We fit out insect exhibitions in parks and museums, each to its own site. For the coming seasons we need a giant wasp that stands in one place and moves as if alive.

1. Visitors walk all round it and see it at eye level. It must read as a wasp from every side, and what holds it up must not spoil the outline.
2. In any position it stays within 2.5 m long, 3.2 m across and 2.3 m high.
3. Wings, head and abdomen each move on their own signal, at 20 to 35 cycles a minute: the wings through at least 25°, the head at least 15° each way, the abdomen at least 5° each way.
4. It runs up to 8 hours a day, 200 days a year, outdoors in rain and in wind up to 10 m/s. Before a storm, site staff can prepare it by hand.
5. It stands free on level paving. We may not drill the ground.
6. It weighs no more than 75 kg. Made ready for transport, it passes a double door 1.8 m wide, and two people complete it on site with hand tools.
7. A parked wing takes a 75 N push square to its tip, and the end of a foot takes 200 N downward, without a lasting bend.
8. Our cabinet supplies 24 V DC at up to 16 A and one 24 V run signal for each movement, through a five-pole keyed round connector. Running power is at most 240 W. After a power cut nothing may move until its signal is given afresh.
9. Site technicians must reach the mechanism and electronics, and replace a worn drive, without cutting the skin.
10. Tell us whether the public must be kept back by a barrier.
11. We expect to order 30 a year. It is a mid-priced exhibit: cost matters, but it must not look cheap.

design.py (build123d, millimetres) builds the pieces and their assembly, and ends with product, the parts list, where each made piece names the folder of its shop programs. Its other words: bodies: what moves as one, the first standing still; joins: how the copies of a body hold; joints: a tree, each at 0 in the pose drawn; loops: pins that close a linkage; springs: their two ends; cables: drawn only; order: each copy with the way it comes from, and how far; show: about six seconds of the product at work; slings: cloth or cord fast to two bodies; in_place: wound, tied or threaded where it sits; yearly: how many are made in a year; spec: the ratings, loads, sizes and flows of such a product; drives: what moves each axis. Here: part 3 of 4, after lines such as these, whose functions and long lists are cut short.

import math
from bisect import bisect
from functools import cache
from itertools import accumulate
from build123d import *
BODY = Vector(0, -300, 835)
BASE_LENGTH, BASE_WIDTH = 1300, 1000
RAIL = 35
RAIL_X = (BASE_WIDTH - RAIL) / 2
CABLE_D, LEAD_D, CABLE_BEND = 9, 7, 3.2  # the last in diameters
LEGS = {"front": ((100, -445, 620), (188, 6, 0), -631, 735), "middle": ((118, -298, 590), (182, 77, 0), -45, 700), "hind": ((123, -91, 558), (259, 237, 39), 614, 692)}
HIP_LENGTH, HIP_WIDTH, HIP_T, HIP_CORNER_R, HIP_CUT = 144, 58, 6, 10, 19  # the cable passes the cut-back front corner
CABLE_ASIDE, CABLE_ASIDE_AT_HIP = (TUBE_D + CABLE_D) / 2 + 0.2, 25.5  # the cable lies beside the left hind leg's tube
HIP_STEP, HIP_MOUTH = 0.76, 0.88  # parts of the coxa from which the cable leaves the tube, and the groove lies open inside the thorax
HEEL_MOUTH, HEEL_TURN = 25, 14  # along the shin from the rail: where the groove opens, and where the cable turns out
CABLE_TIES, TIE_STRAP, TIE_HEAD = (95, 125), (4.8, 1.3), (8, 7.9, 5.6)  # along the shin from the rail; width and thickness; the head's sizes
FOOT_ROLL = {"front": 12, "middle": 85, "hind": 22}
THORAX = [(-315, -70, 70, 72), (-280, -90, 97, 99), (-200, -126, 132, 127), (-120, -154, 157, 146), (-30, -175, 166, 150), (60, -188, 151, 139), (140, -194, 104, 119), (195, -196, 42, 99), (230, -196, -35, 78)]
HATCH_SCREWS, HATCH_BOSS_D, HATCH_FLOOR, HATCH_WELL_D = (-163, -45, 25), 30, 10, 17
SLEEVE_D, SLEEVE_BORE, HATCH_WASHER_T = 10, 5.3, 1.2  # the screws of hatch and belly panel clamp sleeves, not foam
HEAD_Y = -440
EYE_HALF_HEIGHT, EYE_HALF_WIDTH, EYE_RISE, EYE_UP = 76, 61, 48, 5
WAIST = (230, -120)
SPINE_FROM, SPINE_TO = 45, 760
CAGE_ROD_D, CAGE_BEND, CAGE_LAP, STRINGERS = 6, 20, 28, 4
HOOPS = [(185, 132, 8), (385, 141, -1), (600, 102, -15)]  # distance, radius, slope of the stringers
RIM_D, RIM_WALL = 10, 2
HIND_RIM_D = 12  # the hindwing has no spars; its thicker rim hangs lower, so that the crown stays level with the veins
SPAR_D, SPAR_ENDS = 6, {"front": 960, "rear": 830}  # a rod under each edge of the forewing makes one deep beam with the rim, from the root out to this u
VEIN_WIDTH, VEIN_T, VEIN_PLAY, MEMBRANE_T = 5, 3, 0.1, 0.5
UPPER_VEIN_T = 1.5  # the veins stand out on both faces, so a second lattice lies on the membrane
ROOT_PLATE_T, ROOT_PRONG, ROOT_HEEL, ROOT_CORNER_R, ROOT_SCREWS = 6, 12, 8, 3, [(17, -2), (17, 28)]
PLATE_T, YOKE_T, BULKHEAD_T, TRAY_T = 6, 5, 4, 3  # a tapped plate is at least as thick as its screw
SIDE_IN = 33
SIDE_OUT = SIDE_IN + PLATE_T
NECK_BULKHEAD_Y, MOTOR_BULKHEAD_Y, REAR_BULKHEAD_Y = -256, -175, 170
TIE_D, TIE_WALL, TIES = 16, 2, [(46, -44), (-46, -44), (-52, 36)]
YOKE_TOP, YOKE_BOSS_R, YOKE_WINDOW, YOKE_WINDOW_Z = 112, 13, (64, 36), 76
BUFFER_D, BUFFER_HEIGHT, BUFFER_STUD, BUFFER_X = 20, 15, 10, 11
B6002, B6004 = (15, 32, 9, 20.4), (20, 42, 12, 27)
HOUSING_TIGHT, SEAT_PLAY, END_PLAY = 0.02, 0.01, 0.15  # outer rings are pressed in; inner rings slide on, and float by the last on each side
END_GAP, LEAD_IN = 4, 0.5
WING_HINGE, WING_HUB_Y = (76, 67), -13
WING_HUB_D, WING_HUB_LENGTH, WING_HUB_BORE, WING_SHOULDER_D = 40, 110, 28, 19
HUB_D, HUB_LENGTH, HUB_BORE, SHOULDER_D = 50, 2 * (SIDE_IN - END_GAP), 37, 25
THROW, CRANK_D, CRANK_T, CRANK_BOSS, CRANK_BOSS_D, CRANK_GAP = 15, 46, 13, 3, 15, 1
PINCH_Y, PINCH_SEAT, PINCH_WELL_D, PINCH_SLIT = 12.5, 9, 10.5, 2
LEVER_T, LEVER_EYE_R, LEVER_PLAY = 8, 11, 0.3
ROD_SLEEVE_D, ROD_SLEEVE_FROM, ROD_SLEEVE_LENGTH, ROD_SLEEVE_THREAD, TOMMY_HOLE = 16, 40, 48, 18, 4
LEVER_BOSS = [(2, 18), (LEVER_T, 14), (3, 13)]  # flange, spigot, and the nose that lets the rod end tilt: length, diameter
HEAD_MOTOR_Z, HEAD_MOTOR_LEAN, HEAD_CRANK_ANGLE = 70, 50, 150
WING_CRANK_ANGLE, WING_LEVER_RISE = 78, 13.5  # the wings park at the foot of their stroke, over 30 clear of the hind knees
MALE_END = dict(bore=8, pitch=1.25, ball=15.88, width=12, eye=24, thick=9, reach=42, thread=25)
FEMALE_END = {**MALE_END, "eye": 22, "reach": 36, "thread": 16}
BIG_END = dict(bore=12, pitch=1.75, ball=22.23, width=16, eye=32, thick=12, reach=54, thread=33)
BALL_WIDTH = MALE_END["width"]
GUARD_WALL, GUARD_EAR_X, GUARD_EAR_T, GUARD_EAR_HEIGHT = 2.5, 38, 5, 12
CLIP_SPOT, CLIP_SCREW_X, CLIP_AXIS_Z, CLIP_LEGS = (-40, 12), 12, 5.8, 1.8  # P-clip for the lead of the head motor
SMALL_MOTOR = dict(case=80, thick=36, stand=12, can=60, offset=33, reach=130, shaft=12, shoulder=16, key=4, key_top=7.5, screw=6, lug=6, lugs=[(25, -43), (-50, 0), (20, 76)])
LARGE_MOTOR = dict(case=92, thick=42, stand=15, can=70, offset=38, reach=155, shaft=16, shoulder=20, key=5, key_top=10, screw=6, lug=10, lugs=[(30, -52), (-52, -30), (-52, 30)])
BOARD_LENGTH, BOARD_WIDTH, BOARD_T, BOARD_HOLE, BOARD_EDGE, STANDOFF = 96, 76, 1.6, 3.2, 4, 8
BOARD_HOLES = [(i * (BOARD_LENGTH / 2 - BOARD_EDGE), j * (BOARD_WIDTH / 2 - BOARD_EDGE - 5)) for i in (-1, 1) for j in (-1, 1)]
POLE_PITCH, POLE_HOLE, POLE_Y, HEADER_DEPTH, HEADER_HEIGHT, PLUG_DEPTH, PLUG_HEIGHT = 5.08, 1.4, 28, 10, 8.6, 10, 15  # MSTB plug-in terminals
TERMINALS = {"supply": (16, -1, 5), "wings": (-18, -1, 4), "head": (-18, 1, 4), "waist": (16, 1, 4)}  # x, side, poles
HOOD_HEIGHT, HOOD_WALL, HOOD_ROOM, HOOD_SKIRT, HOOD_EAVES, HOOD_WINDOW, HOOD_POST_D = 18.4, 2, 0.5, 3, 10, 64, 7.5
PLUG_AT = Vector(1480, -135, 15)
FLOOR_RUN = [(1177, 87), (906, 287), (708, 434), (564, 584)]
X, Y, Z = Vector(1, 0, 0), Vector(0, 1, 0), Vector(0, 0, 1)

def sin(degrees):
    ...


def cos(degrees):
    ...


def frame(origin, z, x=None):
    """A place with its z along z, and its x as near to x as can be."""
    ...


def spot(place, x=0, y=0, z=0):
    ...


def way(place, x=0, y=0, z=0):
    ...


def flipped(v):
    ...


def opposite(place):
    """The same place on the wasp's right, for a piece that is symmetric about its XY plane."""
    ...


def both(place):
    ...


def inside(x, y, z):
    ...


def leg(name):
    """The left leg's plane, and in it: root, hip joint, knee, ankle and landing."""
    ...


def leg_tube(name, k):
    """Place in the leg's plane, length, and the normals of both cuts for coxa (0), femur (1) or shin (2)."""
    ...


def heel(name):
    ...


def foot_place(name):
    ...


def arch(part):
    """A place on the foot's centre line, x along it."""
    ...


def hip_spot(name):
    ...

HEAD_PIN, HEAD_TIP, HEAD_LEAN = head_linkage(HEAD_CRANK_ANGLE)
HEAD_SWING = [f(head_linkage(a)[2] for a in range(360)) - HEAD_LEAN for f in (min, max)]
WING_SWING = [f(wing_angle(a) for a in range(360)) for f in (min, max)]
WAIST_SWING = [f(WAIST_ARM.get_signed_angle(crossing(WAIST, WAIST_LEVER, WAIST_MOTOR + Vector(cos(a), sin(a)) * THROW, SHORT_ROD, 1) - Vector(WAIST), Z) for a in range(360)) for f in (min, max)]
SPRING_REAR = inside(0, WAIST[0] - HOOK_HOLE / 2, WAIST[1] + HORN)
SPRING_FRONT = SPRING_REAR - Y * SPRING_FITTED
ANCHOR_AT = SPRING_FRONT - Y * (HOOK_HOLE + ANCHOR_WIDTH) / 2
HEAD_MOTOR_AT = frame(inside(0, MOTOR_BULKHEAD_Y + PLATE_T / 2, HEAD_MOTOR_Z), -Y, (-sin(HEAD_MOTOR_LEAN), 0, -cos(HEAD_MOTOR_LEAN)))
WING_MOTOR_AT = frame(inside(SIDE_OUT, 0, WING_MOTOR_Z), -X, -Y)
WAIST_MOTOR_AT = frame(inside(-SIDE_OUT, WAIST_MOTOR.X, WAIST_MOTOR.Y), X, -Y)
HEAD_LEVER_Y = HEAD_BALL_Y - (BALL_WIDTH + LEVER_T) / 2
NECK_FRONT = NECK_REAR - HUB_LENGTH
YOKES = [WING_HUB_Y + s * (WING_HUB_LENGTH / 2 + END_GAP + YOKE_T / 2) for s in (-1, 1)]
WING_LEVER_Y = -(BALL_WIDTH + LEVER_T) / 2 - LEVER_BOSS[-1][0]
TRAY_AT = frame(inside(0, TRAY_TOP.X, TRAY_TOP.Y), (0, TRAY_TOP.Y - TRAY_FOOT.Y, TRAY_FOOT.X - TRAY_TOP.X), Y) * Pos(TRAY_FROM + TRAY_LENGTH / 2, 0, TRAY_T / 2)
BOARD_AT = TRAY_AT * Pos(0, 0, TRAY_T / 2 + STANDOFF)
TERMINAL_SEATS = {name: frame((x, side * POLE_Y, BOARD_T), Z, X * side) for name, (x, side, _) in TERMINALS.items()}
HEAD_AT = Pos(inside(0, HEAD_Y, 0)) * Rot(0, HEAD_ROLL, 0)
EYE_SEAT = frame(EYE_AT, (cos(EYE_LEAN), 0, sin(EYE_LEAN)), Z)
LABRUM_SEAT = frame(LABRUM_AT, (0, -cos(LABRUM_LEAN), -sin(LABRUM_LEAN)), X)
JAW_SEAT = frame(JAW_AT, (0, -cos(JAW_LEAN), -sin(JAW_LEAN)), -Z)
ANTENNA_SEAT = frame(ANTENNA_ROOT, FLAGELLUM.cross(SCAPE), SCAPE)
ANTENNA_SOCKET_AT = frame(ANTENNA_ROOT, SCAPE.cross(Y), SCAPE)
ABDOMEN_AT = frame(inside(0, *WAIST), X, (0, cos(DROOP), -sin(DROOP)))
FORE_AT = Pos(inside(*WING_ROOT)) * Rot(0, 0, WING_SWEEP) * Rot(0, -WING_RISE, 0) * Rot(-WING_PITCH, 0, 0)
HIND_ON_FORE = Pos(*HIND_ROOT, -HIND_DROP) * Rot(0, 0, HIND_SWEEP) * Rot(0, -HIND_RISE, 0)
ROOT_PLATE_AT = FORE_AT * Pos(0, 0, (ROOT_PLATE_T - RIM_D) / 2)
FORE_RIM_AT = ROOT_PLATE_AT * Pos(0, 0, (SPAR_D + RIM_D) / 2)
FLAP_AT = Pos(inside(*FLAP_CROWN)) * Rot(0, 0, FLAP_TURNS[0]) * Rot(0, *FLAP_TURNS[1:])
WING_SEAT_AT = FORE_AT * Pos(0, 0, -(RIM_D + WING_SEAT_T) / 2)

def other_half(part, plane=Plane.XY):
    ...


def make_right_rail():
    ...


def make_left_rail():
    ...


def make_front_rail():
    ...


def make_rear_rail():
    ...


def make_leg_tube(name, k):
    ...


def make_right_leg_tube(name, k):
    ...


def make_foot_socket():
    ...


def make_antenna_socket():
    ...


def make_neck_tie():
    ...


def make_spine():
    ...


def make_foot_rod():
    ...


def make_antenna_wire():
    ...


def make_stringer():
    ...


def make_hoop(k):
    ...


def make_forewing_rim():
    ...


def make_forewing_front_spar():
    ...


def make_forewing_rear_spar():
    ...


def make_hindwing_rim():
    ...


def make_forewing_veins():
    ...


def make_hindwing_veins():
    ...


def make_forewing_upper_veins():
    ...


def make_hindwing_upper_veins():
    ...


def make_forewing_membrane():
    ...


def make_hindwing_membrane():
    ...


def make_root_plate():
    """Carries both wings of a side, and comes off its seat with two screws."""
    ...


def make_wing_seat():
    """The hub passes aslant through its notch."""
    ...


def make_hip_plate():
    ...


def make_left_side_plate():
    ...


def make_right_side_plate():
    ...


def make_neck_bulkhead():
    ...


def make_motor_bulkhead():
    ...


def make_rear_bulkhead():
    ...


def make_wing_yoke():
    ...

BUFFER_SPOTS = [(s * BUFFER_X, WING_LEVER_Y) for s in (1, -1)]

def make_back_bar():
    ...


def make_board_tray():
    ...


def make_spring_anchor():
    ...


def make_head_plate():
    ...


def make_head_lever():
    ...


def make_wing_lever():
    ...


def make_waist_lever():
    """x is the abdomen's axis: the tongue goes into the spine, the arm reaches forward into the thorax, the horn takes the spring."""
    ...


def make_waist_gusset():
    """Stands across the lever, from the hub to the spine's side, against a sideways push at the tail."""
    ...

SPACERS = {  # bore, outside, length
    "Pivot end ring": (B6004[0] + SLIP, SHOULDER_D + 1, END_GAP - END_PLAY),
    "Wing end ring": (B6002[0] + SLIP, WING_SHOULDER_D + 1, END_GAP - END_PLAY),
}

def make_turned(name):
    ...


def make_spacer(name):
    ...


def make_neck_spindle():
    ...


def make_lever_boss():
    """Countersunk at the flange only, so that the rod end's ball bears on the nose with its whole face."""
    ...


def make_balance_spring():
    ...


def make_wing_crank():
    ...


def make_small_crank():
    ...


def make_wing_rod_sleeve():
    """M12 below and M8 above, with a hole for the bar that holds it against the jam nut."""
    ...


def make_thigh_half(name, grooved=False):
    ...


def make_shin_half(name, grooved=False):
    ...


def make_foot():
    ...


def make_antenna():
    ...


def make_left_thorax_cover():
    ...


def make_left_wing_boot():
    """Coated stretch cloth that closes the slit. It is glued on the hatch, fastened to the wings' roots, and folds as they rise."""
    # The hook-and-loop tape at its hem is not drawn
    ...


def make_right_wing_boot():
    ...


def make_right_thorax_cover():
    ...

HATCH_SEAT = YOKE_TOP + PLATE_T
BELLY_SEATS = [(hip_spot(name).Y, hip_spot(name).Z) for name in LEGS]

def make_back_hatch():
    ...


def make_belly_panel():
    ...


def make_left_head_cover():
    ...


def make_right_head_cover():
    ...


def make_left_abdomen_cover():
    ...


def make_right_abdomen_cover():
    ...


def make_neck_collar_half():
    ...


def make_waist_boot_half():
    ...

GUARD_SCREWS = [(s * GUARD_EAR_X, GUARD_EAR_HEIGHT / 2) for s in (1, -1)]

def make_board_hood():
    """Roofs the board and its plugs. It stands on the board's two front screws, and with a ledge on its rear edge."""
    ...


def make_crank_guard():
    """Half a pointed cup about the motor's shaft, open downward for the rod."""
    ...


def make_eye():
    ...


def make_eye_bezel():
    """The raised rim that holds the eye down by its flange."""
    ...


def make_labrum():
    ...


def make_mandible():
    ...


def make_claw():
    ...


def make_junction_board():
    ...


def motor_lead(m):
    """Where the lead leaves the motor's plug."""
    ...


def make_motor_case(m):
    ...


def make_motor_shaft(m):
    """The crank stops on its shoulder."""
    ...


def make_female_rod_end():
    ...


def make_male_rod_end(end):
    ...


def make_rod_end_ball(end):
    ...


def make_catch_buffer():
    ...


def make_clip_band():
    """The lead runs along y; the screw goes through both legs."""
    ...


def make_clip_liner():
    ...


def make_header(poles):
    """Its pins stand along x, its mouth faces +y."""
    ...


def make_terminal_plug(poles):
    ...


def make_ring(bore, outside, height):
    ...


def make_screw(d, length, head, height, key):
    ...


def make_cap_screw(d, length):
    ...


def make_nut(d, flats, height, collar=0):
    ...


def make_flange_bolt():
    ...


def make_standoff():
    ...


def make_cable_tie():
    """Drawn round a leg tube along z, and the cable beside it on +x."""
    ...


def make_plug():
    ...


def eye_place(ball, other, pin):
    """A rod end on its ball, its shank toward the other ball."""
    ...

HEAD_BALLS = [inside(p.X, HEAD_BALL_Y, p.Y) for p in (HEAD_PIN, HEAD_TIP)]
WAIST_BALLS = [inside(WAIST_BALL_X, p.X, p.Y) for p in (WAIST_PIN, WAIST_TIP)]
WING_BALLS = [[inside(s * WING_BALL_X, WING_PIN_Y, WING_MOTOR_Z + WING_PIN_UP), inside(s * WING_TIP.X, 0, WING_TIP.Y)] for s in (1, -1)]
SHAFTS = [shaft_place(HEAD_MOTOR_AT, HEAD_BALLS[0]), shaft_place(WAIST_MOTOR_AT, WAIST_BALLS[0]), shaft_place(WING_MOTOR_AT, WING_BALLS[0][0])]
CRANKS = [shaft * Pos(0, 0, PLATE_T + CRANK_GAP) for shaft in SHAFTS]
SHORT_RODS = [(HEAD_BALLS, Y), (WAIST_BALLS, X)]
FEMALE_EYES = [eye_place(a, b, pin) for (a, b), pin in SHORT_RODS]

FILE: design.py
MALE_EYES = [*(eye_place(b, a, pin) for (a, b), pin in SHORT_RODS), *(eye_place(b, a, Y) for a, b in WING_BALLS)]
BIG_EYES = [eye_place(a, b, X) for a, b in WING_BALLS]
ROD_SLEEVES = [eye * Rot(180, 0, 0) * Pos(0, 0, ROD_SLEEVE_FROM) for eye in BIG_EYES]
SPINDLE_AT = frame(inside(0, HEAD_Y - BULKHEAD_T / 2, 0), Y, (HEAD_TIP.X, 0, HEAD_TIP.Y))
NECK_AT = frame(inside(0, NECK_FRONT, 0), Y)
WAIST_AT = frame(inside(-HUB_LENGTH / 2, *WAIST), X)
WING_HUBS = [frame(inside(s * WING_HINGE[0], WING_HUB_Y - WING_HUB_LENGTH / 2, WING_HINGE[1]), Y) for s in (1, -1)]
BIG_BEARINGS = [hub * Pos(0, 0, z) for hub in (NECK_AT, WAIST_AT) for z in (0, HUB_LENGTH - B6004[2])]
WING_BEARINGS = [hub * Pos(0, 0, z) for hub in WING_HUBS for z in (0, WING_HUB_LENGTH - B6002[2])]
PLUG_WAY = Vector(PLUG_AT.X - FLOOR_RUN[0][0], PLUG_AT.Y - FLOOR_RUN[0][1]).normalized()
CHANNELS = list(TERMINALS)[1:]
HATCH_FIXINGS = [*(frame(inside(0, y, HATCH_SEAT), Z) for y in HATCH_SCREWS), *(frame(inside(0, y, z), -Z) for y, z in BELLY_SEATS)]
GUARD_AT = frame(inside(0, MOTOR_BULKHEAD_Y - PLATE_T / 2, HEAD_MOTOR_Z), -Y, X)
CLIP_AT = frame(inside(-SIDE_OUT, *CLIP_SPOT), -X, -Z)
VEINS_UP = Pos(0, 0, (RIM_D - VEIN_T) / 2)
MEMBRANE_UP = Pos(0, 0, (RIM_D + MEMBRANE_T) / 2)
UPPER_VEINS_UP = Pos(0, 0, (RIM_D + UPPER_VEIN_T) / 2 + MEMBRANE_T)
ROOT_SCREW_SEATS = [frame(spot(plate, u, v, s * ROOT_PLATE_T / 2), way(plate, z=s)) for plate, s in zip(both(ROOT_PLATE_AT), (1, -1)) for u, v in ROOT_SCREWS]


def tubes(name, k):
    return both(leg(name)[0] * leg_tube(name, k)[0])


def claws(name):
    return both(foot_place(name) * arch(1) * Rot(FOOT_ROLL[name], 0, 0))


def ball_place(ball, pin):
    return frame(ball, Z, Vector(pin).cross(Z))


def on_head(seat):
    return [HEAD_AT * place for place in both(seat)]


def across(y, x=0, z=0):
    return frame(inside(x, y, z), -Y, X)


if __name__ == "__main__":
    FORE, HIND = both(FORE_RIM_AT), both(FORE_AT * HIND_ON_FORE * Pos(0, 0, (RIM_D - HIND_RIM_D) / 2))
    assembly = Compound(children=[
        frame((RAIL_X, 0, RAIL / 2), Z, Y) * make_left_rail(),  # Left rail-1
        frame((-RAIL_X, 0, RAIL / 2), Z, -Y) * make_right_rail(),  # Right rail-1
        frame((0, -(BASE_LENGTH - RAIL) / 2, RAIL / 2), Z, X) * make_front_rail(),  # Front rail-1
        frame((0, (BASE_LENGTH - RAIL) / 2, RAIL / 2), Z, -X) * make_rear_rail(),  # Rear rail-1
        *[place * make_leg_tube("front", 0) for place in tubes("front", 0)],  # Front coxa tube
        *[place * make_leg_tube("front", 1) for place in tubes("front", 1)],  # Front femur tube
        *[place * make_leg_tube("front", 2) for place in tubes("front", 2)],  # Front shin tube
        *[place * make_leg_tube("middle", 0) for place in tubes("middle", 0)],  # Middle coxa tube
        *[place * make_leg_tube("middle", 1) for place in tubes("middle", 1)],  # Middle femur tube
        *[place * make_leg_tube("middle", 2) for place in tubes("middle", 2)],  # Middle shin tube
        tubes("hind", 0)[0] * make_leg_tube("hind", 0),  # Left hind coxa tube-1
        tubes("hind", 0)[1] * make_right_leg_tube("hind", 0),  # Right hind coxa tube-1
        *[place * make_leg_tube("hind", 1) for place in tubes("hind", 1)],  # Hind femur tube
        tubes("hind", 2)[0] * make_leg_tube("hind", 2),  # Left hind shin tube-1
        tubes("hind", 2)[1] * make_right_leg_tube("hind", 2),  # Right hind shin tube-1
        *[place * make_foot_socket() for name in LEGS for place in both(leg(name)[0] * heel(name))],  # Foot socket
        *[Pos(inside(0, hip_spot(name).Y, hip_spot(name).Z + HIP_T / 2)) * make_hip_plate() for name in LEGS],  # Hip plate
        frame(inside(SIDE_IN + PLATE_T / 2, 0, 0), X, Y) * make_left_side_plate(),  # Left side plate-1
        frame(inside(-SIDE_IN - PLATE_T / 2, 0, 0), X, Y) * make_right_side_plate(),  # Right side plate-1
        across(NECK_BULKHEAD_Y) * make_neck_bulkhead(),  # Neck bulkhead-1
        across(MOTOR_BULKHEAD_Y) * make_motor_bulkhead(),  # Motor bulkhead-1
        across(REAR_BULKHEAD_Y) * make_rear_bulkhead(),  # Rear bulkhead-1
        *[frame(inside(x, NECK_BULKHEAD_Y - BULKHEAD_T / 2, z), Z, Y) * make_neck_tie() for x, z in TIES],  # Neck tie

        *[across(y) * make_wing_yoke() for y in YOKES],  # Wing yoke
        Pos(inside(0, 0, YOKE_TOP + PLATE_T / 2)) * make_back_bar(),  # Back bar-1
        TRAY_AT * make_board_tray(),  # Board tray-1
        Pos(ANCHOR_AT) * make_spring_anchor(),  # Spring anchor-1
        frame(SPRING_FRONT, Y) * make_balance_spring(),  # Balance spring-1
        *[frame(inside(x, y, YOKE_TOP), -Z) * make_catch_buffer() for x, y in BUFFER_SPOTS],  # Catch buffer
        *[place * make_turned("Pivot hub") for place in (NECK_AT, WAIST_AT)],  # Pivot hub
        *[place * make_turned("Wing hub") for place in WING_HUBS],  # Wing hub
        *[place * make_ring(B6004[0], B6004[3], B6004[2]) for place in BIG_BEARINGS],  # Pivot bearing inner
        *[place * make_ring(B6004[3], B6004[1], B6004[2]) for place in BIG_BEARINGS],  # Pivot bearing outer
        *[place * make_ring(B6002[0], B6002[3], B6002[2]) for place in WING_BEARINGS],  # Wing bearing inner
        *[place * make_ring(B6002[3], B6002[1], B6002[2]) for place in WING_BEARINGS],  # Wing bearing outer
        SPINDLE_AT * make_neck_spindle(),  # Neck spindle-1
        WAIST_AT * Pos(0, 0, -END_GAP) * make_turned("Waist axle"),  # Waist axle-1
        *[hub * Pos(0, 0, -END_GAP) * make_turned("Wing axle") for hub in WING_HUBS],  # Wing axle
        *[hub * Pos(0, 0, z) * make_spacer("Pivot end ring") for hub, z in ((NECK_AT, HUB_LENGTH + END_PLAY), (WAIST_AT, -END_GAP), (WAIST_AT, HUB_LENGTH + END_PLAY))],  # Pivot end ring
        *[hub * Pos(0, 0, z) * make_spacer("Wing end ring") for hub in WING_HUBS for z in (-END_GAP, WING_HUB_LENGTH + END_PLAY)],  # Wing end ring
        frame(inside(SIDE_OUT, *WAIST), X) * make_cap_screw(8, 90),  # Waist bolt-1
        *[hub * Pos(0, 0, WING_HUB_LENGTH + END_GAP + YOKE_T) * make_cap_screw(8, 140) for hub in WING_HUBS],  # Wing bolt
        *[place * make_nut(8, 13, 6.8, 9.2) for place in (frame(inside(-SIDE_OUT, *WAIST), -X), *(hub * Pos(0, 0, -END_GAP - YOKE_T) * Rot(180, 0, 0) for hub in WING_HUBS))],  # Axle nut
        frame(inside(0, HEAD_LEVER_Y, 0), Y, way(SPINDLE_AT, x=1)) * make_head_lever(),  # Head lever-1
        frame(inside(0, HEAD_LEVER_Y + LEVER_T / 2, 0), Y) * make_ring(13, 24, 2.5),  # Spindle washer-1
        frame(inside(0, HEAD_LEVER_Y + LEVER_T / 2 + 2.5, 0), Y) * make_nut(12, 18, 10.8, 14.4),  # Spindle nut-1
        *[place * make_wing_lever() for place in both(frame(inside(WING_HINGE[0], WING_LEVER_Y, WING_HINGE[1]), Y, (-cos(WING_LEVER_RISE), 0, sin(WING_LEVER_RISE))))],  # Wing lever
        *[frame(ball + Y * (WING_LEVER_Y - LEVER_T / 2 - LEVER_BOSS[0][0]), Y) * make_lever_boss() for _, ball in WING_BALLS],  # Lever boss
        *[place * make_wing_seat() for place in both(WING_SEAT_AT)],  # Wing seat
        ABDOMEN_AT * make_waist_lever(),  # Waist lever-1
        *[ABDOMEN_AT * Rot(turn, 0, 0) * make_waist_gusset() for turn in (90, -90)],  # Waist gusset
        *[place * make_motor_case(SMALL_MOTOR) for place in (HEAD_MOTOR_AT, WAIST_MOTOR_AT)],  # Small motor
        *[place * make_motor_shaft(SMALL_MOTOR) for place in SHAFTS[:2]],  # Small motor shaft
        WING_MOTOR_AT * make_motor_case(LARGE_MOTOR),  # Wing motor-1
        SHAFTS[2] * make_motor_shaft(LARGE_MOTOR),  # Wing motor shaft-1
        *[place * Pos(*lug, -SMALL_MOTOR["lug"]) * Rot(180, 0, 0) * make_cap_screw(6, 12) for place in (HEAD_MOTOR_AT, WAIST_MOTOR_AT) for lug in SMALL_MOTOR["lugs"]],  # Small motor screw
        *[WING_MOTOR_AT * Pos(*lug, -LARGE_MOTOR["lug"]) * Rot(180, 0, 0) * make_cap_screw(6, 16) for lug in LARGE_MOTOR["lugs"]],  # Wing motor screw
        *[place * make_small_crank() for place in CRANKS[:2]],  # Small crank
        CRANKS[2] * make_wing_crank(),  # Wing crank-1
        *[place * frame((-PINCH_SEAT, PINCH_Y, CRANK_T / 2), -X) * make_cap_screw(6, 25) for place in CRANKS],  # Pinch screw
        *[place * make_male_rod_end(MALE_END) for place in MALE_EYES],  # Male rod end
        *[ball_place(place.position, pin) * make_rod_end_ball(MALE_END) for place, pin in zip(MALE_EYES, (Y, X, Y, Y))],  # Male rod end ball
        *[place * make_female_rod_end() for place in FEMALE_EYES],  # Female rod end
        *[ball_place(a, pin) * make_rod_end_ball(FEMALE_END) for (a, _), pin in SHORT_RODS],  # Female rod end ball
        *[place * make_male_rod_end(BIG_END) for place in BIG_EYES],  # Big rod end
        *[ball_place(a, X) * make_rod_end_ball(BIG_END) for a, _ in WING_BALLS],  # Big rod end ball
        *[place * make_wing_rod_sleeve() for place in ROD_SLEEVES],  # Wing rod sleeve
        *[place * make_nut(8, 13, 4) for place in (*(eye * Pos(0, 0, -FEMALE_END["reach"] - 4) for eye in FEMALE_EYES), *(sleeve * Pos(0, 0, ROD_SLEEVE_LENGTH) for sleeve in ROD_SLEEVES))],  # Jam nut
        *[place * Pos(0, -THROW, CRANK_T + CRANK_BOSS + BALL_WIDTH) * make_cap_screw(8, 25) for place in CRANKS[:2]],  # Crank pin
        CRANKS[2] * Pos(0, -THROW, CRANK_T + CRANK_BOSS + 2 * BIG_END["width"]) * make_flange_bolt(),  # Wing crank bolt-1
        *[frame(ball + pin * BALL_WIDTH / 2, pin) * make_cap_screw(8, 20) for ball, pin in ((HEAD_BALLS[1], Y), (WAIST_BALLS[1], -X))],  # Lever pin
        *[frame(ball + Y * BALL_WIDTH / 2, Y) * make_cap_screw(8, 25) for _, ball in WING_BALLS],  # Wing lever pin
        GUARD_AT * make_crank_guard(),  # Crank guard-1
        *[GUARD_AT * Pos(x, y, GUARD_EAR_T) * make_cap_screw(5, 10) for x, y in GUARD_SCREWS],  # Guard screw
        CLIP_AT * make_clip_band(),  # Clip band-1
        CLIP_AT * make_clip_liner(),  # Clip liner-1
        CLIP_AT * Pos(CLIP_SCREW_X, 0, CLIP_LEGS) * make_ring(5.3, 10, 1),  # Clip washer-1
        CLIP_AT * Pos(CLIP_SCREW_X, 0, CLIP_LEGS + 1) * make_cap_screw(5, 8),  # Clip screw-1
        BOARD_AT * make_junction_board(),  # Junction board-1
        *[BOARD_AT * Pos(x, y, -STANDOFF) * make_standoff() for x, y in BOARD_HOLES],  # Standoff
        BOARD_AT * Pos(0, 0, BOARD_T) * make_board_hood(),  # Board hood-1
        *[BOARD_AT * Pos(x, y, BOARD_T + HOOD_HEIGHT) * make_screw(3, 25, 5.5, 3, 2.5) for x, y in BOARD_HOLES[:2]],  # Hood screw
        *[BOARD_AT * Pos(x, y, BOARD_T) * make_screw(3, 6, 5.5, 3, 2.5) for x, y in BOARD_HOLES[2:]],  # Board screw
        BOARD_AT * TERMINAL_SEATS["supply"] * make_header(5),  # Supply terminal header-1
        BOARD_AT * TERMINAL_SEATS["supply"] * make_terminal_plug(5),  # Supply terminal plug-1
        *[BOARD_AT * TERMINAL_SEATS[name] * make_header(4) for name in CHANNELS],  # Motor terminal header
        *[BOARD_AT * TERMINAL_SEATS[name] * make_terminal_plug(4) for name in CHANNELS],  # Motor terminal plug
        *[tubes("hind", 2)[0] * frame((leg_tube("hind", 2)[1] - up, 0, 0), X, Z) * make_cable_tie() for up in CABLE_TIES],  # Cable tie
        frame(PLUG_AT, PLUG_WAY) * make_plug(),  # Supply plug-1
        HEAD_AT * Plane.XZ.location * make_head_plate(),  # Head plate-1
        *[place * make_antenna_socket() for place in on_head(ANTENNA_SOCKET_AT)],  # Antenna socket
        ABDOMEN_AT * Pos(SPINE_FROM, 0) * make_spine(),  # Spine-1
        *[ABDOMEN_AT * Rot(45 + 360 * k / STRINGERS, 0, 0) * make_stringer() for k in range(STRINGERS)],  # Stringer
        ABDOMEN_AT * frame((HOOPS[0][0], 0, 0), X) * make_hoop(0),  # Front hoop-1
        ABDOMEN_AT * frame((HOOPS[1][0], 0, 0), X) * make_hoop(1),  # Middle hoop-1
        ABDOMEN_AT * frame((HOOPS[2][0], 0, 0), X) * make_hoop(2),  # Rear hoop-1
        *[place * make_root_plate() for place in both(ROOT_PLATE_AT)],  # Root plate
        *[place * make_cap_screw(8, 16) for place in ROOT_SCREW_SEATS],  # Root screw
        *[place * make_forewing_front_spar() for place in both(ROOT_PLATE_AT)],  # Forewing front spar
        *[place * make_forewing_rear_spar() for place in both(ROOT_PLATE_AT)],  # Forewing rear spar
        *[place * make_forewing_rim() for place in FORE],  # Forewing rim
        *[place * make_forewing_veins() for place in both(FORE_RIM_AT * VEINS_UP)],  # Forewing veins
        *[place * make_forewing_membrane() for place in both(FORE_RIM_AT * MEMBRANE_UP)],  # Forewing membrane
        *[place * make_forewing_upper_veins() for place in both(FORE_RIM_AT * UPPER_VEINS_UP)],  # Forewing upper veins
        *[place * make_hindwing_rim() for place in HIND],  # Hindwing rim
        *[place * make_hindwing_veins() for place in both(FORE_AT * HIND_ON_FORE * VEINS_UP)],  # Hindwing veins
        *[place * make_hindwing_membrane() for place in both(FORE_AT * HIND_ON_FORE * MEMBRANE_UP)],  # Hindwing membrane
        *[place * make_hindwing_upper_veins() for place in both(FORE_AT * HIND_ON_FORE * UPPER_VEINS_UP)],  # Hindwing upper veins
        *[place * make_thigh_half("front") for place in both(leg("front")[0])],  # Front thigh A
        *[place * other_half(make_thigh_half("front")) for place in both(leg("front")[0])],  # Front thigh B
        *[place * make_thigh_half("middle") for place in both(leg("middle")[0])],  # Middle thigh A
        *[place * other_half(make_thigh_half("middle")) for place in both(leg("middle")[0])],  # Middle thigh B
        *[place * make_thigh_half("hind", grooved=True) for place in both(leg("hind")[0])],  # Hind thigh A
        *[place * other_half(make_thigh_half("hind")) for place in both(leg("hind")[0])],  # Hind thigh B
        *[place * make_shin_half("front") for place in both(leg("front")[0])],  # Front shin A
        *[place * other_half(make_shin_half("front")) for place in both(leg("front")[0])],  # Front shin B
        *[place * make_shin_half("middle") for place in both(leg("middle")[0])],  # Middle shin A
        *[place * other_half(make_shin_half("middle")) for place in both(leg("middle")[0])],  # Middle shin B
        *[place * make_shin_half("hind", grooved=True) for place in both(leg("hind")[0])],  # Hind shin A
        *[place * other_half(make_shin_half("hind")) for place in both(leg("hind")[0])],  # Hind shin B
        *[place * make_foot_rod() for name in LEGS for place in both(foot_place(name))],  # Foot rod
        *[place * make_foot() for name in LEGS for place in both(foot_place(name))],  # Foot
        *[place * make_claw() for name in LEGS for place in claws(name)],  # Claw
        Pos(BODY) * make_left_thorax_cover(),  # Left thorax cover-1
        Pos(BODY) * make_right_thorax_cover(),  # Right thorax cover-1
        Pos(BODY) * make_belly_panel(),  # Belly panel-1
        Pos(BODY) * make_back_hatch(),  # Back hatch-1
        FLAP_AT * make_left_wing_boot(),  # Left wing boot-1
        opposite(FLAP_AT) * make_right_wing_boot(),  # Right wing boot-1
        *[place * make_ring(SLEEVE_BORE, SLEEVE_D, HATCH_FLOOR) for place in HATCH_FIXINGS],  # Hatch sleeve
        *[place * Pos(0, 0, HATCH_FLOOR) * make_ring(5.3, 15, HATCH_WASHER_T) for place in HATCH_FIXINGS],  # Hatch washer
        *[place * Pos(0, 0, HATCH_FLOOR + HATCH_WASHER_T) * make_cap_screw(5, 20) for place in HATCH_FIXINGS],  # Hatch screw
        *[frame(inside(0, THORAX[0][0], 0), side, -Y) * make_neck_collar_half() for side in (X, -X)],  # Neck collar half
        *[place * make_waist_boot_half() for place in (ABDOMEN_AT, ABDOMEN_AT * Rot(180, 0, 0))],  # Waist boot half
        ABDOMEN_AT * make_left_abdomen_cover(),  # Left abdomen cover-1
        ABDOMEN_AT * make_right_abdomen_cover(),  # Right abdomen cover-1
        HEAD_AT * make_left_head_cover(),  # Left head cover-1
        HEAD_AT * make_right_head_cover(),  # Right head cover-1
        *[place * make_eye() for place in (HEAD_AT * frame(spot(EYE_SEAT, EYE_UP), way(EYE_SEAT, z=1), Z), HEAD_AT * frame(flipped(spot(EYE_SEAT, EYE_UP)), flipped(way(EYE_SEAT, z=1)), Z))],  # Eye
        *[place * make_eye_bezel() for place in (HEAD_AT * EYE_SEAT, HEAD_AT * frame(flipped(EYE_SEAT.position), flipped(way(EYE_SEAT, z=1)), Z))],  # Eye bezel
        HEAD_AT * LABRUM_SEAT * make_labrum(),  # Labrum-1
        *[place * make_mandible() for place in on_head(JAW_SEAT)],  # Mandible
        *[place * make_antenna_wire() for place in on_head(ANTENNA_SEAT)],  # Antenna wire
        *[place * make_antenna() for place in on_head(ANTENNA_SEAT)],  # Antenna
    ])


# ---- The product

def copies(name, *numbers):
    return [f"{name}-{n}" for n in numbers or (1,)]


def made(material, finish, *names):
    return {name: {"folder": name.lower().replace(" ", "_"), "material": material, "finish": finish} for name in names}


def bought(what, *names, **more):
    return {name: {"bought": what, **more} for name in names}


def thread(male, d, pitch, start, end):
    return {"male": male, "d": d, "pitch": pitch, "from": [0, 0, start], "to": [0, 0, end]}


def shank_thread(male, end):
    return [thread(male, end["bore"], end["pitch"], -end["reach"], end["thread"] - end["reach"])]


def joined(how, *row):
    """Each copy to the next."""
    return [[a, b, how] for a, b in zip(row, row[1:])]


def each_to(how, hosts, guests):
    return [[guest, host, how] for host in hosts for guest in guests]


def put(names, side, travel):
    return {"put": [names] if isinstance(names, str) else names, "from": side, "travel": travel}


def worked_in(names, *path):
    return {"put": [names] if isinstance(names, str) else names, "path": path}


def group(name, first, *steps):
    return {"group": name, "steps": [{"put": [first] if isinstance(first, str) else first}, *steps]}


def bearing(name, n):
    return [f"{name} bearing inner-{n}", f"{name} bearing outer-{n}"]


def rod_end(kind, n):
    return [f"{kind} rod end-{n}", f"{kind} rod end ball-{n}"]


def leg_copies():
    """For each leg: its place, its number, and its coxa, femur and shin tubes."""
    for k, name in enumerate(LEGS):
        for side, hand in enumerate(("Left", "Right")):
            names = [f"{hand} hind {part} tube-1" if name == "hind" and part != "femur" else f"{name.title()} {part} tube-{side + 1}" for part in ("coxa", "femur", "shin")]
            yield name, side, 2 * k + side + 1, *names


def halves(name, part, side):
    return [f"{name.title()} {part} {half}-{side + 1}" for half in "AB"]


def leg_welds():
    for name, side, n, hip, femur, shin in leg_copies():
        yield from joined("weld", ("Left rail-1", "Right rail-1")[side], shin, femur, hip, f"Hip plate-{(n + 1) // 2}")
        yield [f"Foot socket-{n}", shin, "weld"]


def leg_glue():
    for name, side, n, _, femur, shin in leg_copies():
        for part, tube in (("thigh", femur), ("shin", shin)):
            yield from each_to("glue", [tube], halves(name, part, side)) + joined("glue", *halves(name, part, side))
        yield from [[f"Foot-{n}", f"Foot rod-{n}", "overmould"], *each_to("glue", [f"Foot rod-{n}"], [f"Foot socket-{n}", f"Claw-{n}"])]


def leg_welding_order():
    """A leg lies in one plane, so it is welded flat in its jig and stood on the base whole."""
    for name, side, n, hip, femur, shin in leg_copies():
        yield group(f"leg {n}", shin, put(f"Foot socket-{n}", way(both(foot_place(name))[side], x=1), 30), put(femur, -way(tubes(name, 1)[side], x=1), 30), put(hip, way(tubes(name, 0)[side], x=-1), 30))
        yield put(f"@leg {n}", Z, 30)


def leg_covering_order():
    for name, side, n, *_ in leg_copies():
        across_leg, outward = way(both(leg(name)[0])[side], z=1), way(both(foot_place(name))[side], x=1)
        yield from (put(half, across_leg * s, 45) for part in ("thigh", "shin") for half, s in zip(halves(name, part, side), (1, -1)))
        yield from [group(f"foot {n}", f"Foot rod-{n}", put(f"Foot-{n}", outward, 40)), put(f"@foot {n}", outward, 40), put(f"Claw-{n}", way(claws(name)[side], x=1), 30)]


WING_PIECES = ["Root plate", *(f"{wing} {part}" for wing in ("Forewing", "Hindwing") for part in ("rim", "veins", "membrane", "upper veins"))]
SPARS = [f"Forewing {edge} spar" for edge in SPAR_ENDS]
HUB_PIECES = ["Wing hub", "Wing lever", "Lever boss", "Wing seat"]


def wing_body(n):
    return [*(f"{name}-{n}" for name in (*HUB_PIECES, *WING_PIECES, *SPARS, "Wing lever pin")), *copies("Wing bearing outer", 2 * n - 1, 2 * n), *copies("Root screw", 2 * n - 1, 2 * n), f"Male rod end ball-{n + 2}"]


def wing_rod_body(n):
    return [f"Wing rod sleeve-{n}", f"Big rod end-{n}", f"Male rod end-{n + 2}", f"Jam nut-{n + 2}"]


def wing_joins(n):
    hub, lever, boss, seat, plate, *parts = (f"{name}-{n}" for name in HUB_PIECES + WING_PIECES)
    yield from joined("weld", seat, hub, lever, boss) + each_to("press", [hub], copies("Wing bearing outer", 2 * n - 1, 2 * n))
    for rim, lattice, film, upper in (parts[:4], parts[4:]):
        yield from joined("weld", plate, rim, lattice) + each_to("glue", [film], [lattice, rim, upper])
    # A spar is welded into its slot from both faces, and dressed flush below. It is welded to the rim on both sides over 60 at each end, and stitched 20 in 80 between; seam sealer fills the rest before paint.
    yield from each_to("weld", [plate, parts[0]], [f"{name}-{n}" for name in SPARS])


def wing_hub_order(n):
    s = 3 - 2 * n
    hub, lever, boss, seat = (f"{name}-{n}" for name in HUB_PIECES)
    steps = [group(f"wing lever {n}", lever, put(boss, -Y, 15)), put(f"@wing lever {n}", -s * X, 40), put(seat, way(both(FORE_AT)[n - 1], x=1), 40)]
    steps += [put(bearing("Wing", 2 * n - 1), -Y, 15), put(f"Wing axle-{n}", Y, 125), put(bearing("Wing", 2 * n), Y, 20), put(f"Wing end ring-{2 * n - 1}", -Y, 8), put(f"Wing end ring-{2 * n}", Y, 8)]
    return [group(f"wing hub {n}", hub, *steps), put(f"@wing hub {n}", s * X, 120), put(f"Wing bolt-{n}", Y, 150), put(f"Axle nut-{n + 1}", -Y, 25), put(f"Wing lever pin-{n}", Y, 80)]


def wing_order(n):
    """Both wings of a side go through the slit of the finished flank, on to their seat."""
    s, fore, hind = 3 - 2 * n, both(FORE_AT)[n - 1], both(FORE_AT * HIND_ON_FORE)[n - 1]
    plate, fore_rim, fore_veins, fore_film, fore_upper, hind_rim, hind_veins, hind_film, hind_upper = (f"{name}-{n}" for name in WING_PIECES)
    up, hind_up = way(fore, z=s), way(hind, z=s)
    steps = [put([f"{name}-{n}" for name in SPARS], up, 20), put(fore_rim, up, 20), put(fore_veins, up, 20), put(hind_rim, -up, 30), put(hind_veins, hind_up, 10)]
    steps += [put(fore_film, up, 10), put(fore_upper, up, 10), put(hind_film, hind_up, 10), put(hind_upper, hind_up, 10)]
    return [group(f"wings {n}", plate, *steps), put(f"@wings {n}", way(fore, x=1), 120), put(copies("Root screw", 2 * n - 1, 2 * n), up, 40)]


def wing_rod_order(n):
    a, b = WING_BALLS[n - 1]
    up = (b - a).normalized()
    top = group(f"wing rod top {n}", rod_end("Male", n + 2), put(f"Jam nut-{n + 2}", -up, 25))
    return [group(f"wing rod {n}", f"Wing rod sleeve-{n}", put(rod_end("Big", n), -up, 20), top, put(f"@wing rod top {n}", up, 25)), put(f"@wing rod {n}", -X, 130)]


def short_rod_order(n):
    a, b = SHORT_RODS[n - 1][0]
    return group(f"rod {n}", rod_end("Male", n), put(f"Jam nut-{n}", (a - b).normalized(), 25), put(rod_end("Female", n), (a - b).normalized(), 20))


def drive_order(name, n):
    """A crank is clamped on its motor on the bench."""
    motor, shaft, disc, screw = DRIVES[n]
    return group(name, [motor, shaft], put(disc, way(CRANKS[n], z=1), 20), put(screw, way(CRANKS[n], x=-1), 40))


def hinge(name, on, at, axis, limits=None):
    return {"name": name, "type": "hinge", "on": on, "moves": name, "at": at, "axis": axis, **({"range": [round(limit, 2) for limit in limits]} if limits else {})}


def cable(d, *corners):
    """On the frame: straights through the corners, with bends of a little over three diameters' radius."""
    through = [["frame", corners[0], (corners[1] - corners[0]).normalized()]]
    for a, b, c in zip(corners, corners[1:], corners[2:]):
        come, go = (b - a).normalized(), (c - b).normalized()
        reach = CABLE_BEND * d * math.tan(math.radians(come.get_angle(go)) / 2)
        through += [["frame", b - come * reach, come], ["frame", b + go * reach, go]]
    return {"d": d, "finish": "black rubber", "through": [*through, ["frame", corners[-1], go]]}


def into_terminal(name, out):
    return [spot(BOARD_AT * TERMINAL_SEATS[name], 0, HEADER_DEPTH + PLUG_DEPTH + d, PLUG_HEIGHT / 2) for d in (out, 0)]


def from_motor(place, m, out):
    return [spot(place, *(motor_lead(m) - X * d)) for d in (0, out)]


def up_the_hind_leg():
    """Beside the tube, from the heel to the hip plate, and on into the thorax."""
    place, root, hip, knee, _, landing = leg("hind")
    turn = landing + (knee - landing).normalized() * HEEL_TURN
    return [*(spot(place, p.X, p.Y, CABLE_ASIDE) for p in (turn, knee, hip, root * HIP_STEP)), spot(place, *tuple(root + root.normalized() * 42)[:2], CABLE_ASIDE_AT_HIP)]


STEEL, STRONG_STEEL, FRAME_PAINT, BLACK, YELLOW = "mild steel S235", "structural steel S355", "#39434b paint", "#141416 plastic", "#f2c414 plastic"
LEG_TUBES = sorted({name.rpartition("-")[0] for _, _, _, *names in leg_copies() for name in names})
HANDS = ("left", "right")
SIDES, STRINGER_COPIES, HOOP_COPIES = ["Left side plate-1", "Right side plate-1"], copies("Stringer", *range(1, STRINGERS + 1)), ["Front hoop-1", "Middle hoop-1", "Rear hoop-1"]
THORAX_COVERS, HEAD_COVERS, ABDOMEN_COVERS = ([f"{hand} {part} cover-1" for hand in ("Left", "Right")] for part in ("thorax", "head", "abdomen"))
WING_BOOTS, WAIST_GUSSETS = ["Left wing boot-1", "Right wing boot-1"], copies("Waist gusset", 1, 2)
DRIVES = [*([f"Small motor-{n}", f"Small motor shaft-{n}", f"Small crank-{n}", f"Pinch screw-{n}"] for n in (1, 2)), ["Wing motor-1", "Wing motor shaft-1", "Wing crank-1", "Pinch screw-3"]]
HEAD_SIDE, SPINE_WAY = way(HEAD_AT, x=1), way(ABDOMEN_AT, x=1)

product = {
    "name": "Animatronic giant wasp",
    "yearly": 30,
    "pieces": {
        **made(STEEL, FRAME_PAINT, "Left rail", "Right rail", "Front rail", "Rear rail", *LEG_TUBES, "Foot socket", "Spring anchor", "Hip plate", "Left side plate", "Right side plate", "Neck bulkhead", "Motor bulkhead", "Rear bulkhead", "Neck tie", "Wing yoke", "Back bar", "Board tray", "Pivot hub"),
        **made(STEEL, FRAME_PAINT, "Neck spindle", "Antenna socket", "Waist lever", "Waist gusset", "Spine", "Stringer", "Front hoop", "Middle hoop", "Rear hoop"),
        **made(STRONG_STEEL, FRAME_PAINT, "Head plate"),
        **made(STEEL, "black paint", "Wing hub", "Wing lever", "Lever boss"),
        **made(STRONG_STEEL, "black paint", "Wing seat", "Root plate", *SPARS, "Forewing rim", "Forewing veins", "Hindwing rim", "Hindwing veins"),
        **made(STEEL, "zinc steel", "Head lever"),
        **made("stainless spring steel 301", "stainless steel", "Antenna wire"),
        **made("steel C45", "zinc steel", "Foot rod", "Waist axle", "Wing axle", *SPACERS, "Small crank", "Wing crank", "Wing rod sleeve"),
        **made("stainless steel 304", "stainless steel", "Balance spring"),
        **made("PC", "#ec9f45 translucent plastic", "Forewing membrane", "Hindwing membrane"),
        **made("PC", "black plastic", "Forewing upper veins", "Hindwing upper veins"),
        **made("foam", BLACK, *(f"{name.title()} thigh {half}" for name in LEGS for half in "AB"), "Left thorax cover", "Right thorax cover", "Belly panel", "Back hatch", "Neck collar half", "Waist boot half", "Left head cover", "Right head cover"),
        **made("foam", YELLOW, *(f"{name.title()} shin {half}" for name in LEGS for half in "AB"), "Foot", "Antenna", "Left abdomen cover", "Right abdomen cover"),
        **made("fabric", "black rubber", "Left wing boot", "Right wing boot"),
        **made("resin", "black paint", "Eye", "Mandible", "Claw"),
        **made("resin", "#f2c414 paint", "Eye bezel"),
        **made("resin", "#f09a32 paint", "Labrum"),
        **made("PETG", "grey plastic", "Crank guard", "Board hood"),
        **made("FR4", "green", "Junction board"),
        **bought("BEARING 6004", "Pivot bearing inner", "Pivot bearing outer"),
        **bought("BEARING 6002", "Wing bearing inner", "Wing bearing outer"),
        **bought(SMALL_GEAR_MOTOR := "worm gear motor, wiper type, 24 V 2.5 A, 6 N m at 30 rpm, ball-bearing output, with park contact and thermal cut-out", "Small motor", finish="black paint", material="steel", grams=1660),
        **bought(SMALL_GEAR_MOTOR, "Small motor shaft", finish="steel", material="steel", grams=40),
        **bought(LARGE_GEAR_MOTOR := "worm gear motor, wiper type, 24 V 5 A, 15 N m at 25 rpm, ball-bearing output, with park contact and thermal cut-out", "Wing motor", finish="black paint", material="steel", grams=2930),
        **bought(LARGE_GEAR_MOTOR, "Wing motor shaft", finish="steel", material="steel", grams=70),
        **bought(MALE_ROD_END := "rod end M8, male, right-hand, bore 8, 10 kN", "Male rod end", finish="zinc steel", material="steel", grams=21.7, threads=shank_thread(True, MALE_END)),
        **bought(MALE_ROD_END, "Male rod end ball", finish="steel", material="steel", grams=10.3),
        **bought(FEMALE_ROD_END := "female rod end M8, right-hand, bore 8, 10 kN", "Female rod end", finish="zinc steel", material="steel", grams=32.7, threads=shank_thread(False, FEMALE_END)),
        **bought(FEMALE_ROD_END, "Female rod end ball", finish="steel", material="steel", grams=10.3),
        **bought(BIG_ROD_END := "rod end M12, male, right-hand, bore 12, 19 kN", "Big rod end", finish="zinc steel", material="steel", grams=59, threads=shank_thread(True, BIG_END)),
        **bought(BIG_ROD_END, "Big rod end ball", finish="steel", material="steel", grams=26),
        **bought("hex flange bolt M8 x 16, class 8.8, zinc plated, DIN 6921", "Wing crank bolt", finish="zinc steel", material="steel", grams=15.9, threads=[thread(True, 8, 1.25, -2.5, -16)]),
        **bought("ISO4762 M8x140", "Wing bolt"),
        **bought("ISO4762 M8x90", "Waist bolt"),
        **bought("ISO4762 M8x25", "Crank pin", "Wing lever pin"),
        **bought("ISO4762 M8x20", "Lever pin"),
        **bought("ISO4762 M8x16", "Root screw"),
        **bought("ISO4762 M6x25", "Pinch screw"),
        **bought("ISO4762 M6x16", "Wing motor screw"),
        **bought("ISO4762 M6x12", "Small motor screw"),
        **bought("ISO4762 M5x20", "Hatch screw"),
        **bought("ISO4762 M5x10", "Guard screw"),
        **bought("ISO4762 M5x8", "Clip screw"),
        **bought("ISO4762 M3x25", "Hood screw"),
        **bought("ISO4762 M3x6", "Board screw"),
        **bought("ISO7040 M12", "Spindle nut"),
        **bought("ISO7040 M8", "Axle nut"),
        **bought("ISO4035 M8", "Jam nut"),
        **bought("ISO7089 M12", "Spindle washer"),
        **bought("ISO7089 M5", "Clip washer"),
        **bought(CLIP := "P-clip 7 mm, band 12 wide, rubber-lined steel, M5", "Clip band", finish="zinc steel", material="zinc steel", grams=4.7),
        **bought(CLIP, "Clip liner", finish="black rubber", material="rubber", grams=0.8, flexible=True),
        **bought("aluminium round spacer M5 x 10, plain, outside 10", "Hatch sleeve", finish="plain aluminium", material="aluminium", grams=1.52),
        **bought("large washer ISO 7093 M5", "Hatch washer", finish="blackened steel", material="steel", grams=1.5),
        **bought("male-female hexagon standoff M3 x 8 + 6, 5.5 across flats, brass", "Standoff", finish="brass", material="brass", grams=1.78, threads=[thread(True, 3, 0.5, -0.75, -6), thread(False, 3, 0.5, STANDOFF, STANDOFF - 6)]),
        **bought("rubber stop buffer 20 x 15, type D, one stud M6 x 10", "Catch buffer", finish="black rubber", material="rubber", grams=10, threads=[thread(True, 6, 1, 0, -BUFFER_STUD)]),

        **bought("plug-in terminal block MSTB 2.5 HC/5, 5 poles, 16 A, keyed header and plug", "Supply terminal header", "Supply terminal plug", finish="green plastic", material="PA6", grams=5),
        **bought("plug-in terminal block MSTB 2.5 HC/4, 4 poles, 16 A, keyed header and plug", "Motor terminal header", "Motor terminal plug", finish="green plastic", material="PA6", grams=4),
        **bought("cable tie 4.8 x 200, nylon, 220 N", "Cable tie", finish="black plastic", material="PA6", grams=1.45, flexible=True),
        **bought("keyed circular cable plug SP21, 5 poles, 30 A, IP68", "Supply plug", finish="black plastic", material="PA6", grams=40),
    },
    "bodies": {
        "frame": ["Left rail-1"],
        "head": ["Neck spindle-1", *copies("Pivot bearing inner", 1, 2), "Pivot end ring-1", "Head lever-1", "Spindle washer-1", "Spindle nut-1", "Lever pin-1", "Male rod end ball-1", "Head plate-1", *HEAD_COVERS, "Labrum-1", *(f"{name}-{n}" for name in ("Antenna socket", "Antenna wire", "Antenna", "Eye", "Eye bezel", "Mandible") for n in (1, 2))],
        "head crank": [*DRIVES[0][1:], "Crank pin-1", "Female rod end ball-1"],
        "head rod": ["Male rod end-1", "Female rod end-1", "Jam nut-1"],
        "abdomen": ["Pivot hub-2", *copies("Pivot bearing outer", 3, 4), "Waist lever-1", *WAIST_GUSSETS, "Lever pin-2", "Male rod end ball-2", "Spine-1", *STRINGER_COPIES, *HOOP_COPIES, *copies("Waist boot half", 1, 2), *ABDOMEN_COVERS],
        "waist crank": [*DRIVES[1][1:], "Crank pin-2", "Female rod end ball-2"],
        "waist rod": ["Male rod end-2", "Female rod end-2", "Jam nut-2"],
        "left wings": wing_body(1),
        "right wings": wing_body(2),
        "wing crank": [*DRIVES[2][1:], "Wing crank bolt-1", *copies("Big rod end ball", 1, 2)],
        "left wing rod": wing_rod_body(1),
        "right wing rod": wing_rod_body(2),
    },
    # Welds are MIG, and TIG on the wings and the rod cage. Foam is bonded with contact adhesive, rods and resin with epoxy, the membranes with clear elastic adhesive.
    # Under the hatch lie the board, the wings' root screws, and the linkages of wings and head; the belly panel opens the waist's. The flanks are bonded, as such skins are: a motor or hub is changed by slitting their seam.
    # The wing crank's bolt, the wing levers' pins and the root screws are tightened to 25 N m; the spindle's nut, on its mild steel thread, to 20 N m and no more. They and all other screws of the mechanism go in with thread locker, which is not listed as a join
    "joins": [
        *joined("weld", "Left rail-1", "Front rail-1", "Right rail-1", "Rear rail-1", "Left rail-1"),
        *leg_welds(),
        *each_to("weld", SIDES, [*copies("Hip plate", 1, 2, 3), "Motor bulkhead-1", "Rear bulkhead-1", *copies("Wing yoke", 1, 2), "Board tray-1", "Spring anchor-1"]),
        *each_to("weld", ["Motor bulkhead-1", "Neck bulkhead-1"], copies("Neck tie", 1, 2, 3)),
        *each_to("weld", ["Back bar-1"], ["Motor bulkhead-1", *copies("Wing yoke", 1, 2)]),
        ["Pivot hub-1", "Neck bulkhead-1", "weld"],
        *each_to("weld", ["Head plate-1"], ["Neck spindle-1", *copies("Antenna socket", 1, 2)]),
        *joined("weld", "Pivot hub-2", "Waist lever-1", "Spine-1"),
        *each_to("weld", ["Pivot hub-2", "Waist lever-1", "Spine-1"], WAIST_GUSSETS),
        *each_to("weld", ["Spine-1", *HOOP_COPIES], STRINGER_COPIES),
        *wing_joins(1),
        *wing_joins(2),
        *([f"Pivot bearing outer-{n}", f"Pivot hub-{(n + 1) // 2}", "press"] for n in (1, 2, 3, 4)),
        *([disc, shaft, "clamp"] for _, shaft, disc, _ in DRIVES),
        *each_to("solder", ["Junction board-1"], ["Supply terminal header-1", *copies("Motor terminal header", 1, 2, 3)]),
        *each_to("tie", ["Left hind shin tube-1"], copies("Cable tie", 1, 2)),
        *leg_glue(),
        *each_to("glue", ["Neck bulkhead-1", "Motor bulkhead-1", "Rear bulkhead-1"], THORAX_COVERS),
        *each_to("glue", ["Back hatch-1"], [*WING_BOOTS, *copies("Hatch sleeve", 1, 2, 3)]),
        *each_to("glue", ["Belly panel-1"], copies("Hatch sleeve", 4, 5, 6)),
        *([cover, f"Neck collar half-{n}", "glue"] for n, cover in enumerate(THORAX_COVERS, 1)),
        *([cover, f"Waist boot half-{n}", "glue"] for n, cover in enumerate(ABDOMEN_COVERS, 1)),
        *(pair for covers in (THORAX_COVERS, HEAD_COVERS, ABDOMEN_COVERS) for pair in joined("glue", *covers)),
        *each_to("glue", HOOP_COPIES, ABDOMEN_COVERS),
        *each_to("glue", ["Head plate-1", "Labrum-1"], HEAD_COVERS),
        *([cover, f"{name}-{n}", "glue"] for n, cover in enumerate(HEAD_COVERS, 1) for name in ("Eye", "Eye bezel", "Mandible")),
        *(pair for n in (1, 2) for pair in ([f"Antenna-{n}", f"Antenna wire-{n}", "overmould"], [f"Antenna wire-{n}", f"Antenna socket-{n}", "glue"])),
    ],
    "joints": [
        hinge("head", "frame", NECK_AT.position, Y, HEAD_SWING),
        hinge("head crank", "frame", HEAD_MOTOR_AT.position, Y),
        hinge("head rod", "head crank", HEAD_BALLS[0], Y),
        hinge("abdomen", "frame", inside(0, *WAIST), X, WAIST_SWING),
        hinge("waist crank", "frame", WAIST_MOTOR_AT.position, X),
        hinge("waist rod", "waist crank", WAIST_BALLS[0], X),
        hinge("left wings", "frame", WING_HUBS[0].position, Y, WING_SWING),
        hinge("right wings", "frame", WING_HUBS[1].position, -Y, WING_SWING),
        hinge("wing crank", "frame", WING_MOTOR_AT.position, X),
        *({"name": f"{hand} wing rod", "type": "ball", "on": f"{hand} wings", "moves": f"{hand} wing rod", "at": b, "axis": (b - a).normalized()} for hand, (a, b) in zip(HANDS, WING_BALLS)),
    ],
    "loops": [
        {"between": ["head rod", "head"], "at": HEAD_BALLS[1], "axis": Y},
        {"between": ["waist rod", "abdomen"], "at": WAIST_BALLS[1], "axis": X},
        *({"between": [f"{hand} wing rod", "wing crank"], "type": "ball", "at": a, "axis": X} for hand, (a, b) in zip(HANDS, WING_BALLS)),
    ],
    "springs": [{"copy": "Balance spring-1", "from": ["frame", SPRING_FRONT], "to": ["abdomen", SPRING_REAR]}],
    # A boot is glued on the hatch above, and fastened to the wings' roots below.
    "slings": [[boot, "frame", f"{hand} wings"] for boot, hand in zip(WING_BOOTS, HANDS)],
    # A peak is what the motor gives at its driver's current limit.
    "drives": [
        {"joint": "head crank", "by": ["Small motor-1", "Small motor shaft-1"], "rated": 6, "peak": 7.2, "speed": 180},
        {"joint": "waist crank", "by": ["Small motor-2", "Small motor shaft-2"], "rated": 6, "peak": 7.2, "speed": 180},
        {"joint": "wing crank", "by": ["Wing motor-1", "Wing motor shaft-1"], "rated": 15, "peak": 18, "speed": 150},
    ],
    # Electrics. One rail: 24 V, 16 A from the control cabinet, which holds the supply, the visitor sensor, the sound player and the stop button; its contactor cuts this rail. U2 makes 5 V, 15 mA from it for the controller U1.
    # Supply cable, 2 x 2.5 + 3 x 0.5 mm2: plug, floor, a groove in the left hind leg's foam, J1 (16 A). The thin cores are the three run signals, 24 V 1 mA.
    # Wing motor, 5 A, limited to 6 A: fuse F1 8 A, J2, transistor Q1, shunt R10. Head motor, 2.5 A, limited to 3 A: F2 4 A, J3, Q2, R20. Waist motor, likewise: F3, J4, Q3, R30.
    # U1 starts each motor on a ramp of 0.5 s and chops its current at the limit, so all three together never take more than 12 A.
    # Each lead has 4 x 1.5 mm2: motor plus, motor minus, and the two sides of the park contact. That contact is only an input of U1, which runs the crank home when the run signal drops.
    # After power returns, no motor moves until its run signal has been off and comes on again.
    # U1 trips a motor, and keeps it off, after 0.3 s at its limit or when its park pulse is late; the motors' own thermal cut-outs stand behind that.
    # It also trips the wings at 3.2 A over the current of a turn in still air: that is 17.7 N m, about a tenth over the rated wind's, or about 34 N at one tip.
    # The worms hold without brakes. All motors sit on the frame, so no cable crosses a joint.
    # The boots shed rain off the wing slits, the hood keeps drips off the varnished board, and the head, the belly and the abdomen drain.
    # A spiral wrap guards the head lead at the side plate; it is not drawn
    "cables": [
        cable(CABLE_D, PLUG_AT, *(Vector(x, y, CABLE_D / 2) for x, y in FLOOR_RUN), *up_the_hind_leg(), inside(84, 85, -95), inside(80, 140, -72), *into_terminal("supply", 32)),
        cable(LEAD_D, *from_motor(WING_MOTOR_AT, LARGE_MOTOR, 30), inside(82, 96, -12), *into_terminal("wings", 24)),
        cable(LEAD_D, *from_motor(HEAD_MOTOR_AT, SMALL_MOTOR, 24), inside(64, -96, 81), *(spot(CLIP_AT, z=CLIP_AXIS_Z) + Y * run for run in (-62, 68)), inside(-72, 60, 36), *into_terminal("head", 26)),
        cable(LEAD_D, *from_motor(WAIST_MOTOR_AT, SMALL_MOTOR, 26), inside(-80, 146, -32), *into_terminal("waist", 25)),
    ],
    # Yokes and side plates are welded round a dummy axle 0.3 too long, and the through bolt draws them in; they are drawn closed
    # One jig holds base, legs and chassis while they are joined; another clocks lever and seat on a wing hub. Jigs are not drawn
    # Each hub is bored after the last weld on its wall: the neck's before the ties go on, the waist's with lever, spine and gussets on, before the cage. All steel is painted before the first bearing goes in
    "order": [
        {"put": ["Left rail-1"]},
        put("Front rail-1", -Y, 50),
        put("Rear rail-1", Y, 50),
        put("Right rail-1", -X, 50),
        *leg_welding_order(),
        group(
            "chassis",
            "Spring anchor-1",
            *(put(plate, X * s, 20) for plate, s in zip(SIDES, (1, -1))),
            put(copies("Hip plate", 1, 2, 3), -Z, 30),
            put(copies("Wing yoke", 1, 2), Z, 30),
            put("Board tray-1", way(TRAY_AT, z=1), 30),
            put("Back bar-1", Z, 30),
            put("Rear bulkhead-1", Y, 100),
            put("Motor bulkhead-1", -Y, 30),
            put(copies("Neck tie", 1, 2, 3), -Y, 30),
            group("neck", "Neck bulkhead-1", put("Pivot hub-1", -Y, 60)),
            put("@neck", -Y, 60),
        ),
        put("@chassis", Z, 40),
        group("head frame", "Neck spindle-1", put("Head plate-1", -Y, 20), put(copies("Antenna socket", 1, 2), -Y, 20)),
        worked_in(bearing("Pivot", 2), Y * 70, X * 160),
        put(bearing("Pivot", 1), -Y, 20),
        put("@head frame", -Y, 110),
        worked_in("Pivot end ring-1", Y * 60, X * 160),
        worked_in("Head lever-1", Y * 28, X * 160),
        worked_in("Spindle washer-1", Y * 60, X * 160),
        worked_in("Spindle nut-1", Y * 60, X * 160),
        short_rod_order(1),
        put("@rod 1", Z, 120),
        put("Lever pin-1", Y, 80),
        drive_order("head drive", 0),
        worked_in("@head drive", Y * 25, X * -200),
        *(worked_in(f"Small motor screw-{n}", Y * 60, X * side * 150) for n, side in ((1, -1), (2, 1), (3, 1))),
        put("Crank pin-1", -Y, 90),
        put("Crank guard-1", Z, 60),
        put(copies("Guard screw", 1, 2), -Y, 20),
        group("abdomen frame", "Waist lever-1", put("Pivot hub-2", X, 50), put("Spine-1", SPINE_WAY, 40), put(WAIST_GUSSETS[0], X, 30), put(WAIST_GUSSETS[1], -X, 30), *(put(name, way(ABDOMEN_AT * Rot(45 + 360 * k / STRINGERS, 0, 0), y=1), 20) for k, name in enumerate(STRINGER_COPIES)), put(HOOP_COPIES[1], SPINE_WAY, 500), put(HOOP_COPIES[0], -SPINE_WAY, 420), put(HOOP_COPIES[2], SPINE_WAY, 200), put(bearing("Pivot", 3), -X, 20), put("Waist axle-1", X, 80), put(bearing("Pivot", 4), X, 20), put("Pivot end ring-2", -X, 8), put("Pivot end ring-3", X, 8)),
        put("@abdomen frame", Y, 200),
        put("Waist bolt-1", X, 100),
        put("Axle nut-1", -X, 20),
        short_rod_order(2),
        worked_in("@rod 2", Y * -70, Z * -250),
        put("Lever pin-2", -X, 90),
        drive_order("wing drive", 2),
        put("@wing drive", X, 70),
        put(copies("Wing motor screw", 1, 2, 3), X, 90),
        *(worked_in(f"Catch buffer-{n}", Z * -12, X * side * 120) for n, side in ((1, 1), (2, -1))),
        *wing_rod_order(1),
        *wing_rod_order(2),
        put("Wing crank bolt-1", -X, 80),
        drive_order("waist drive", 1),
        put("@waist drive", -X, 60),
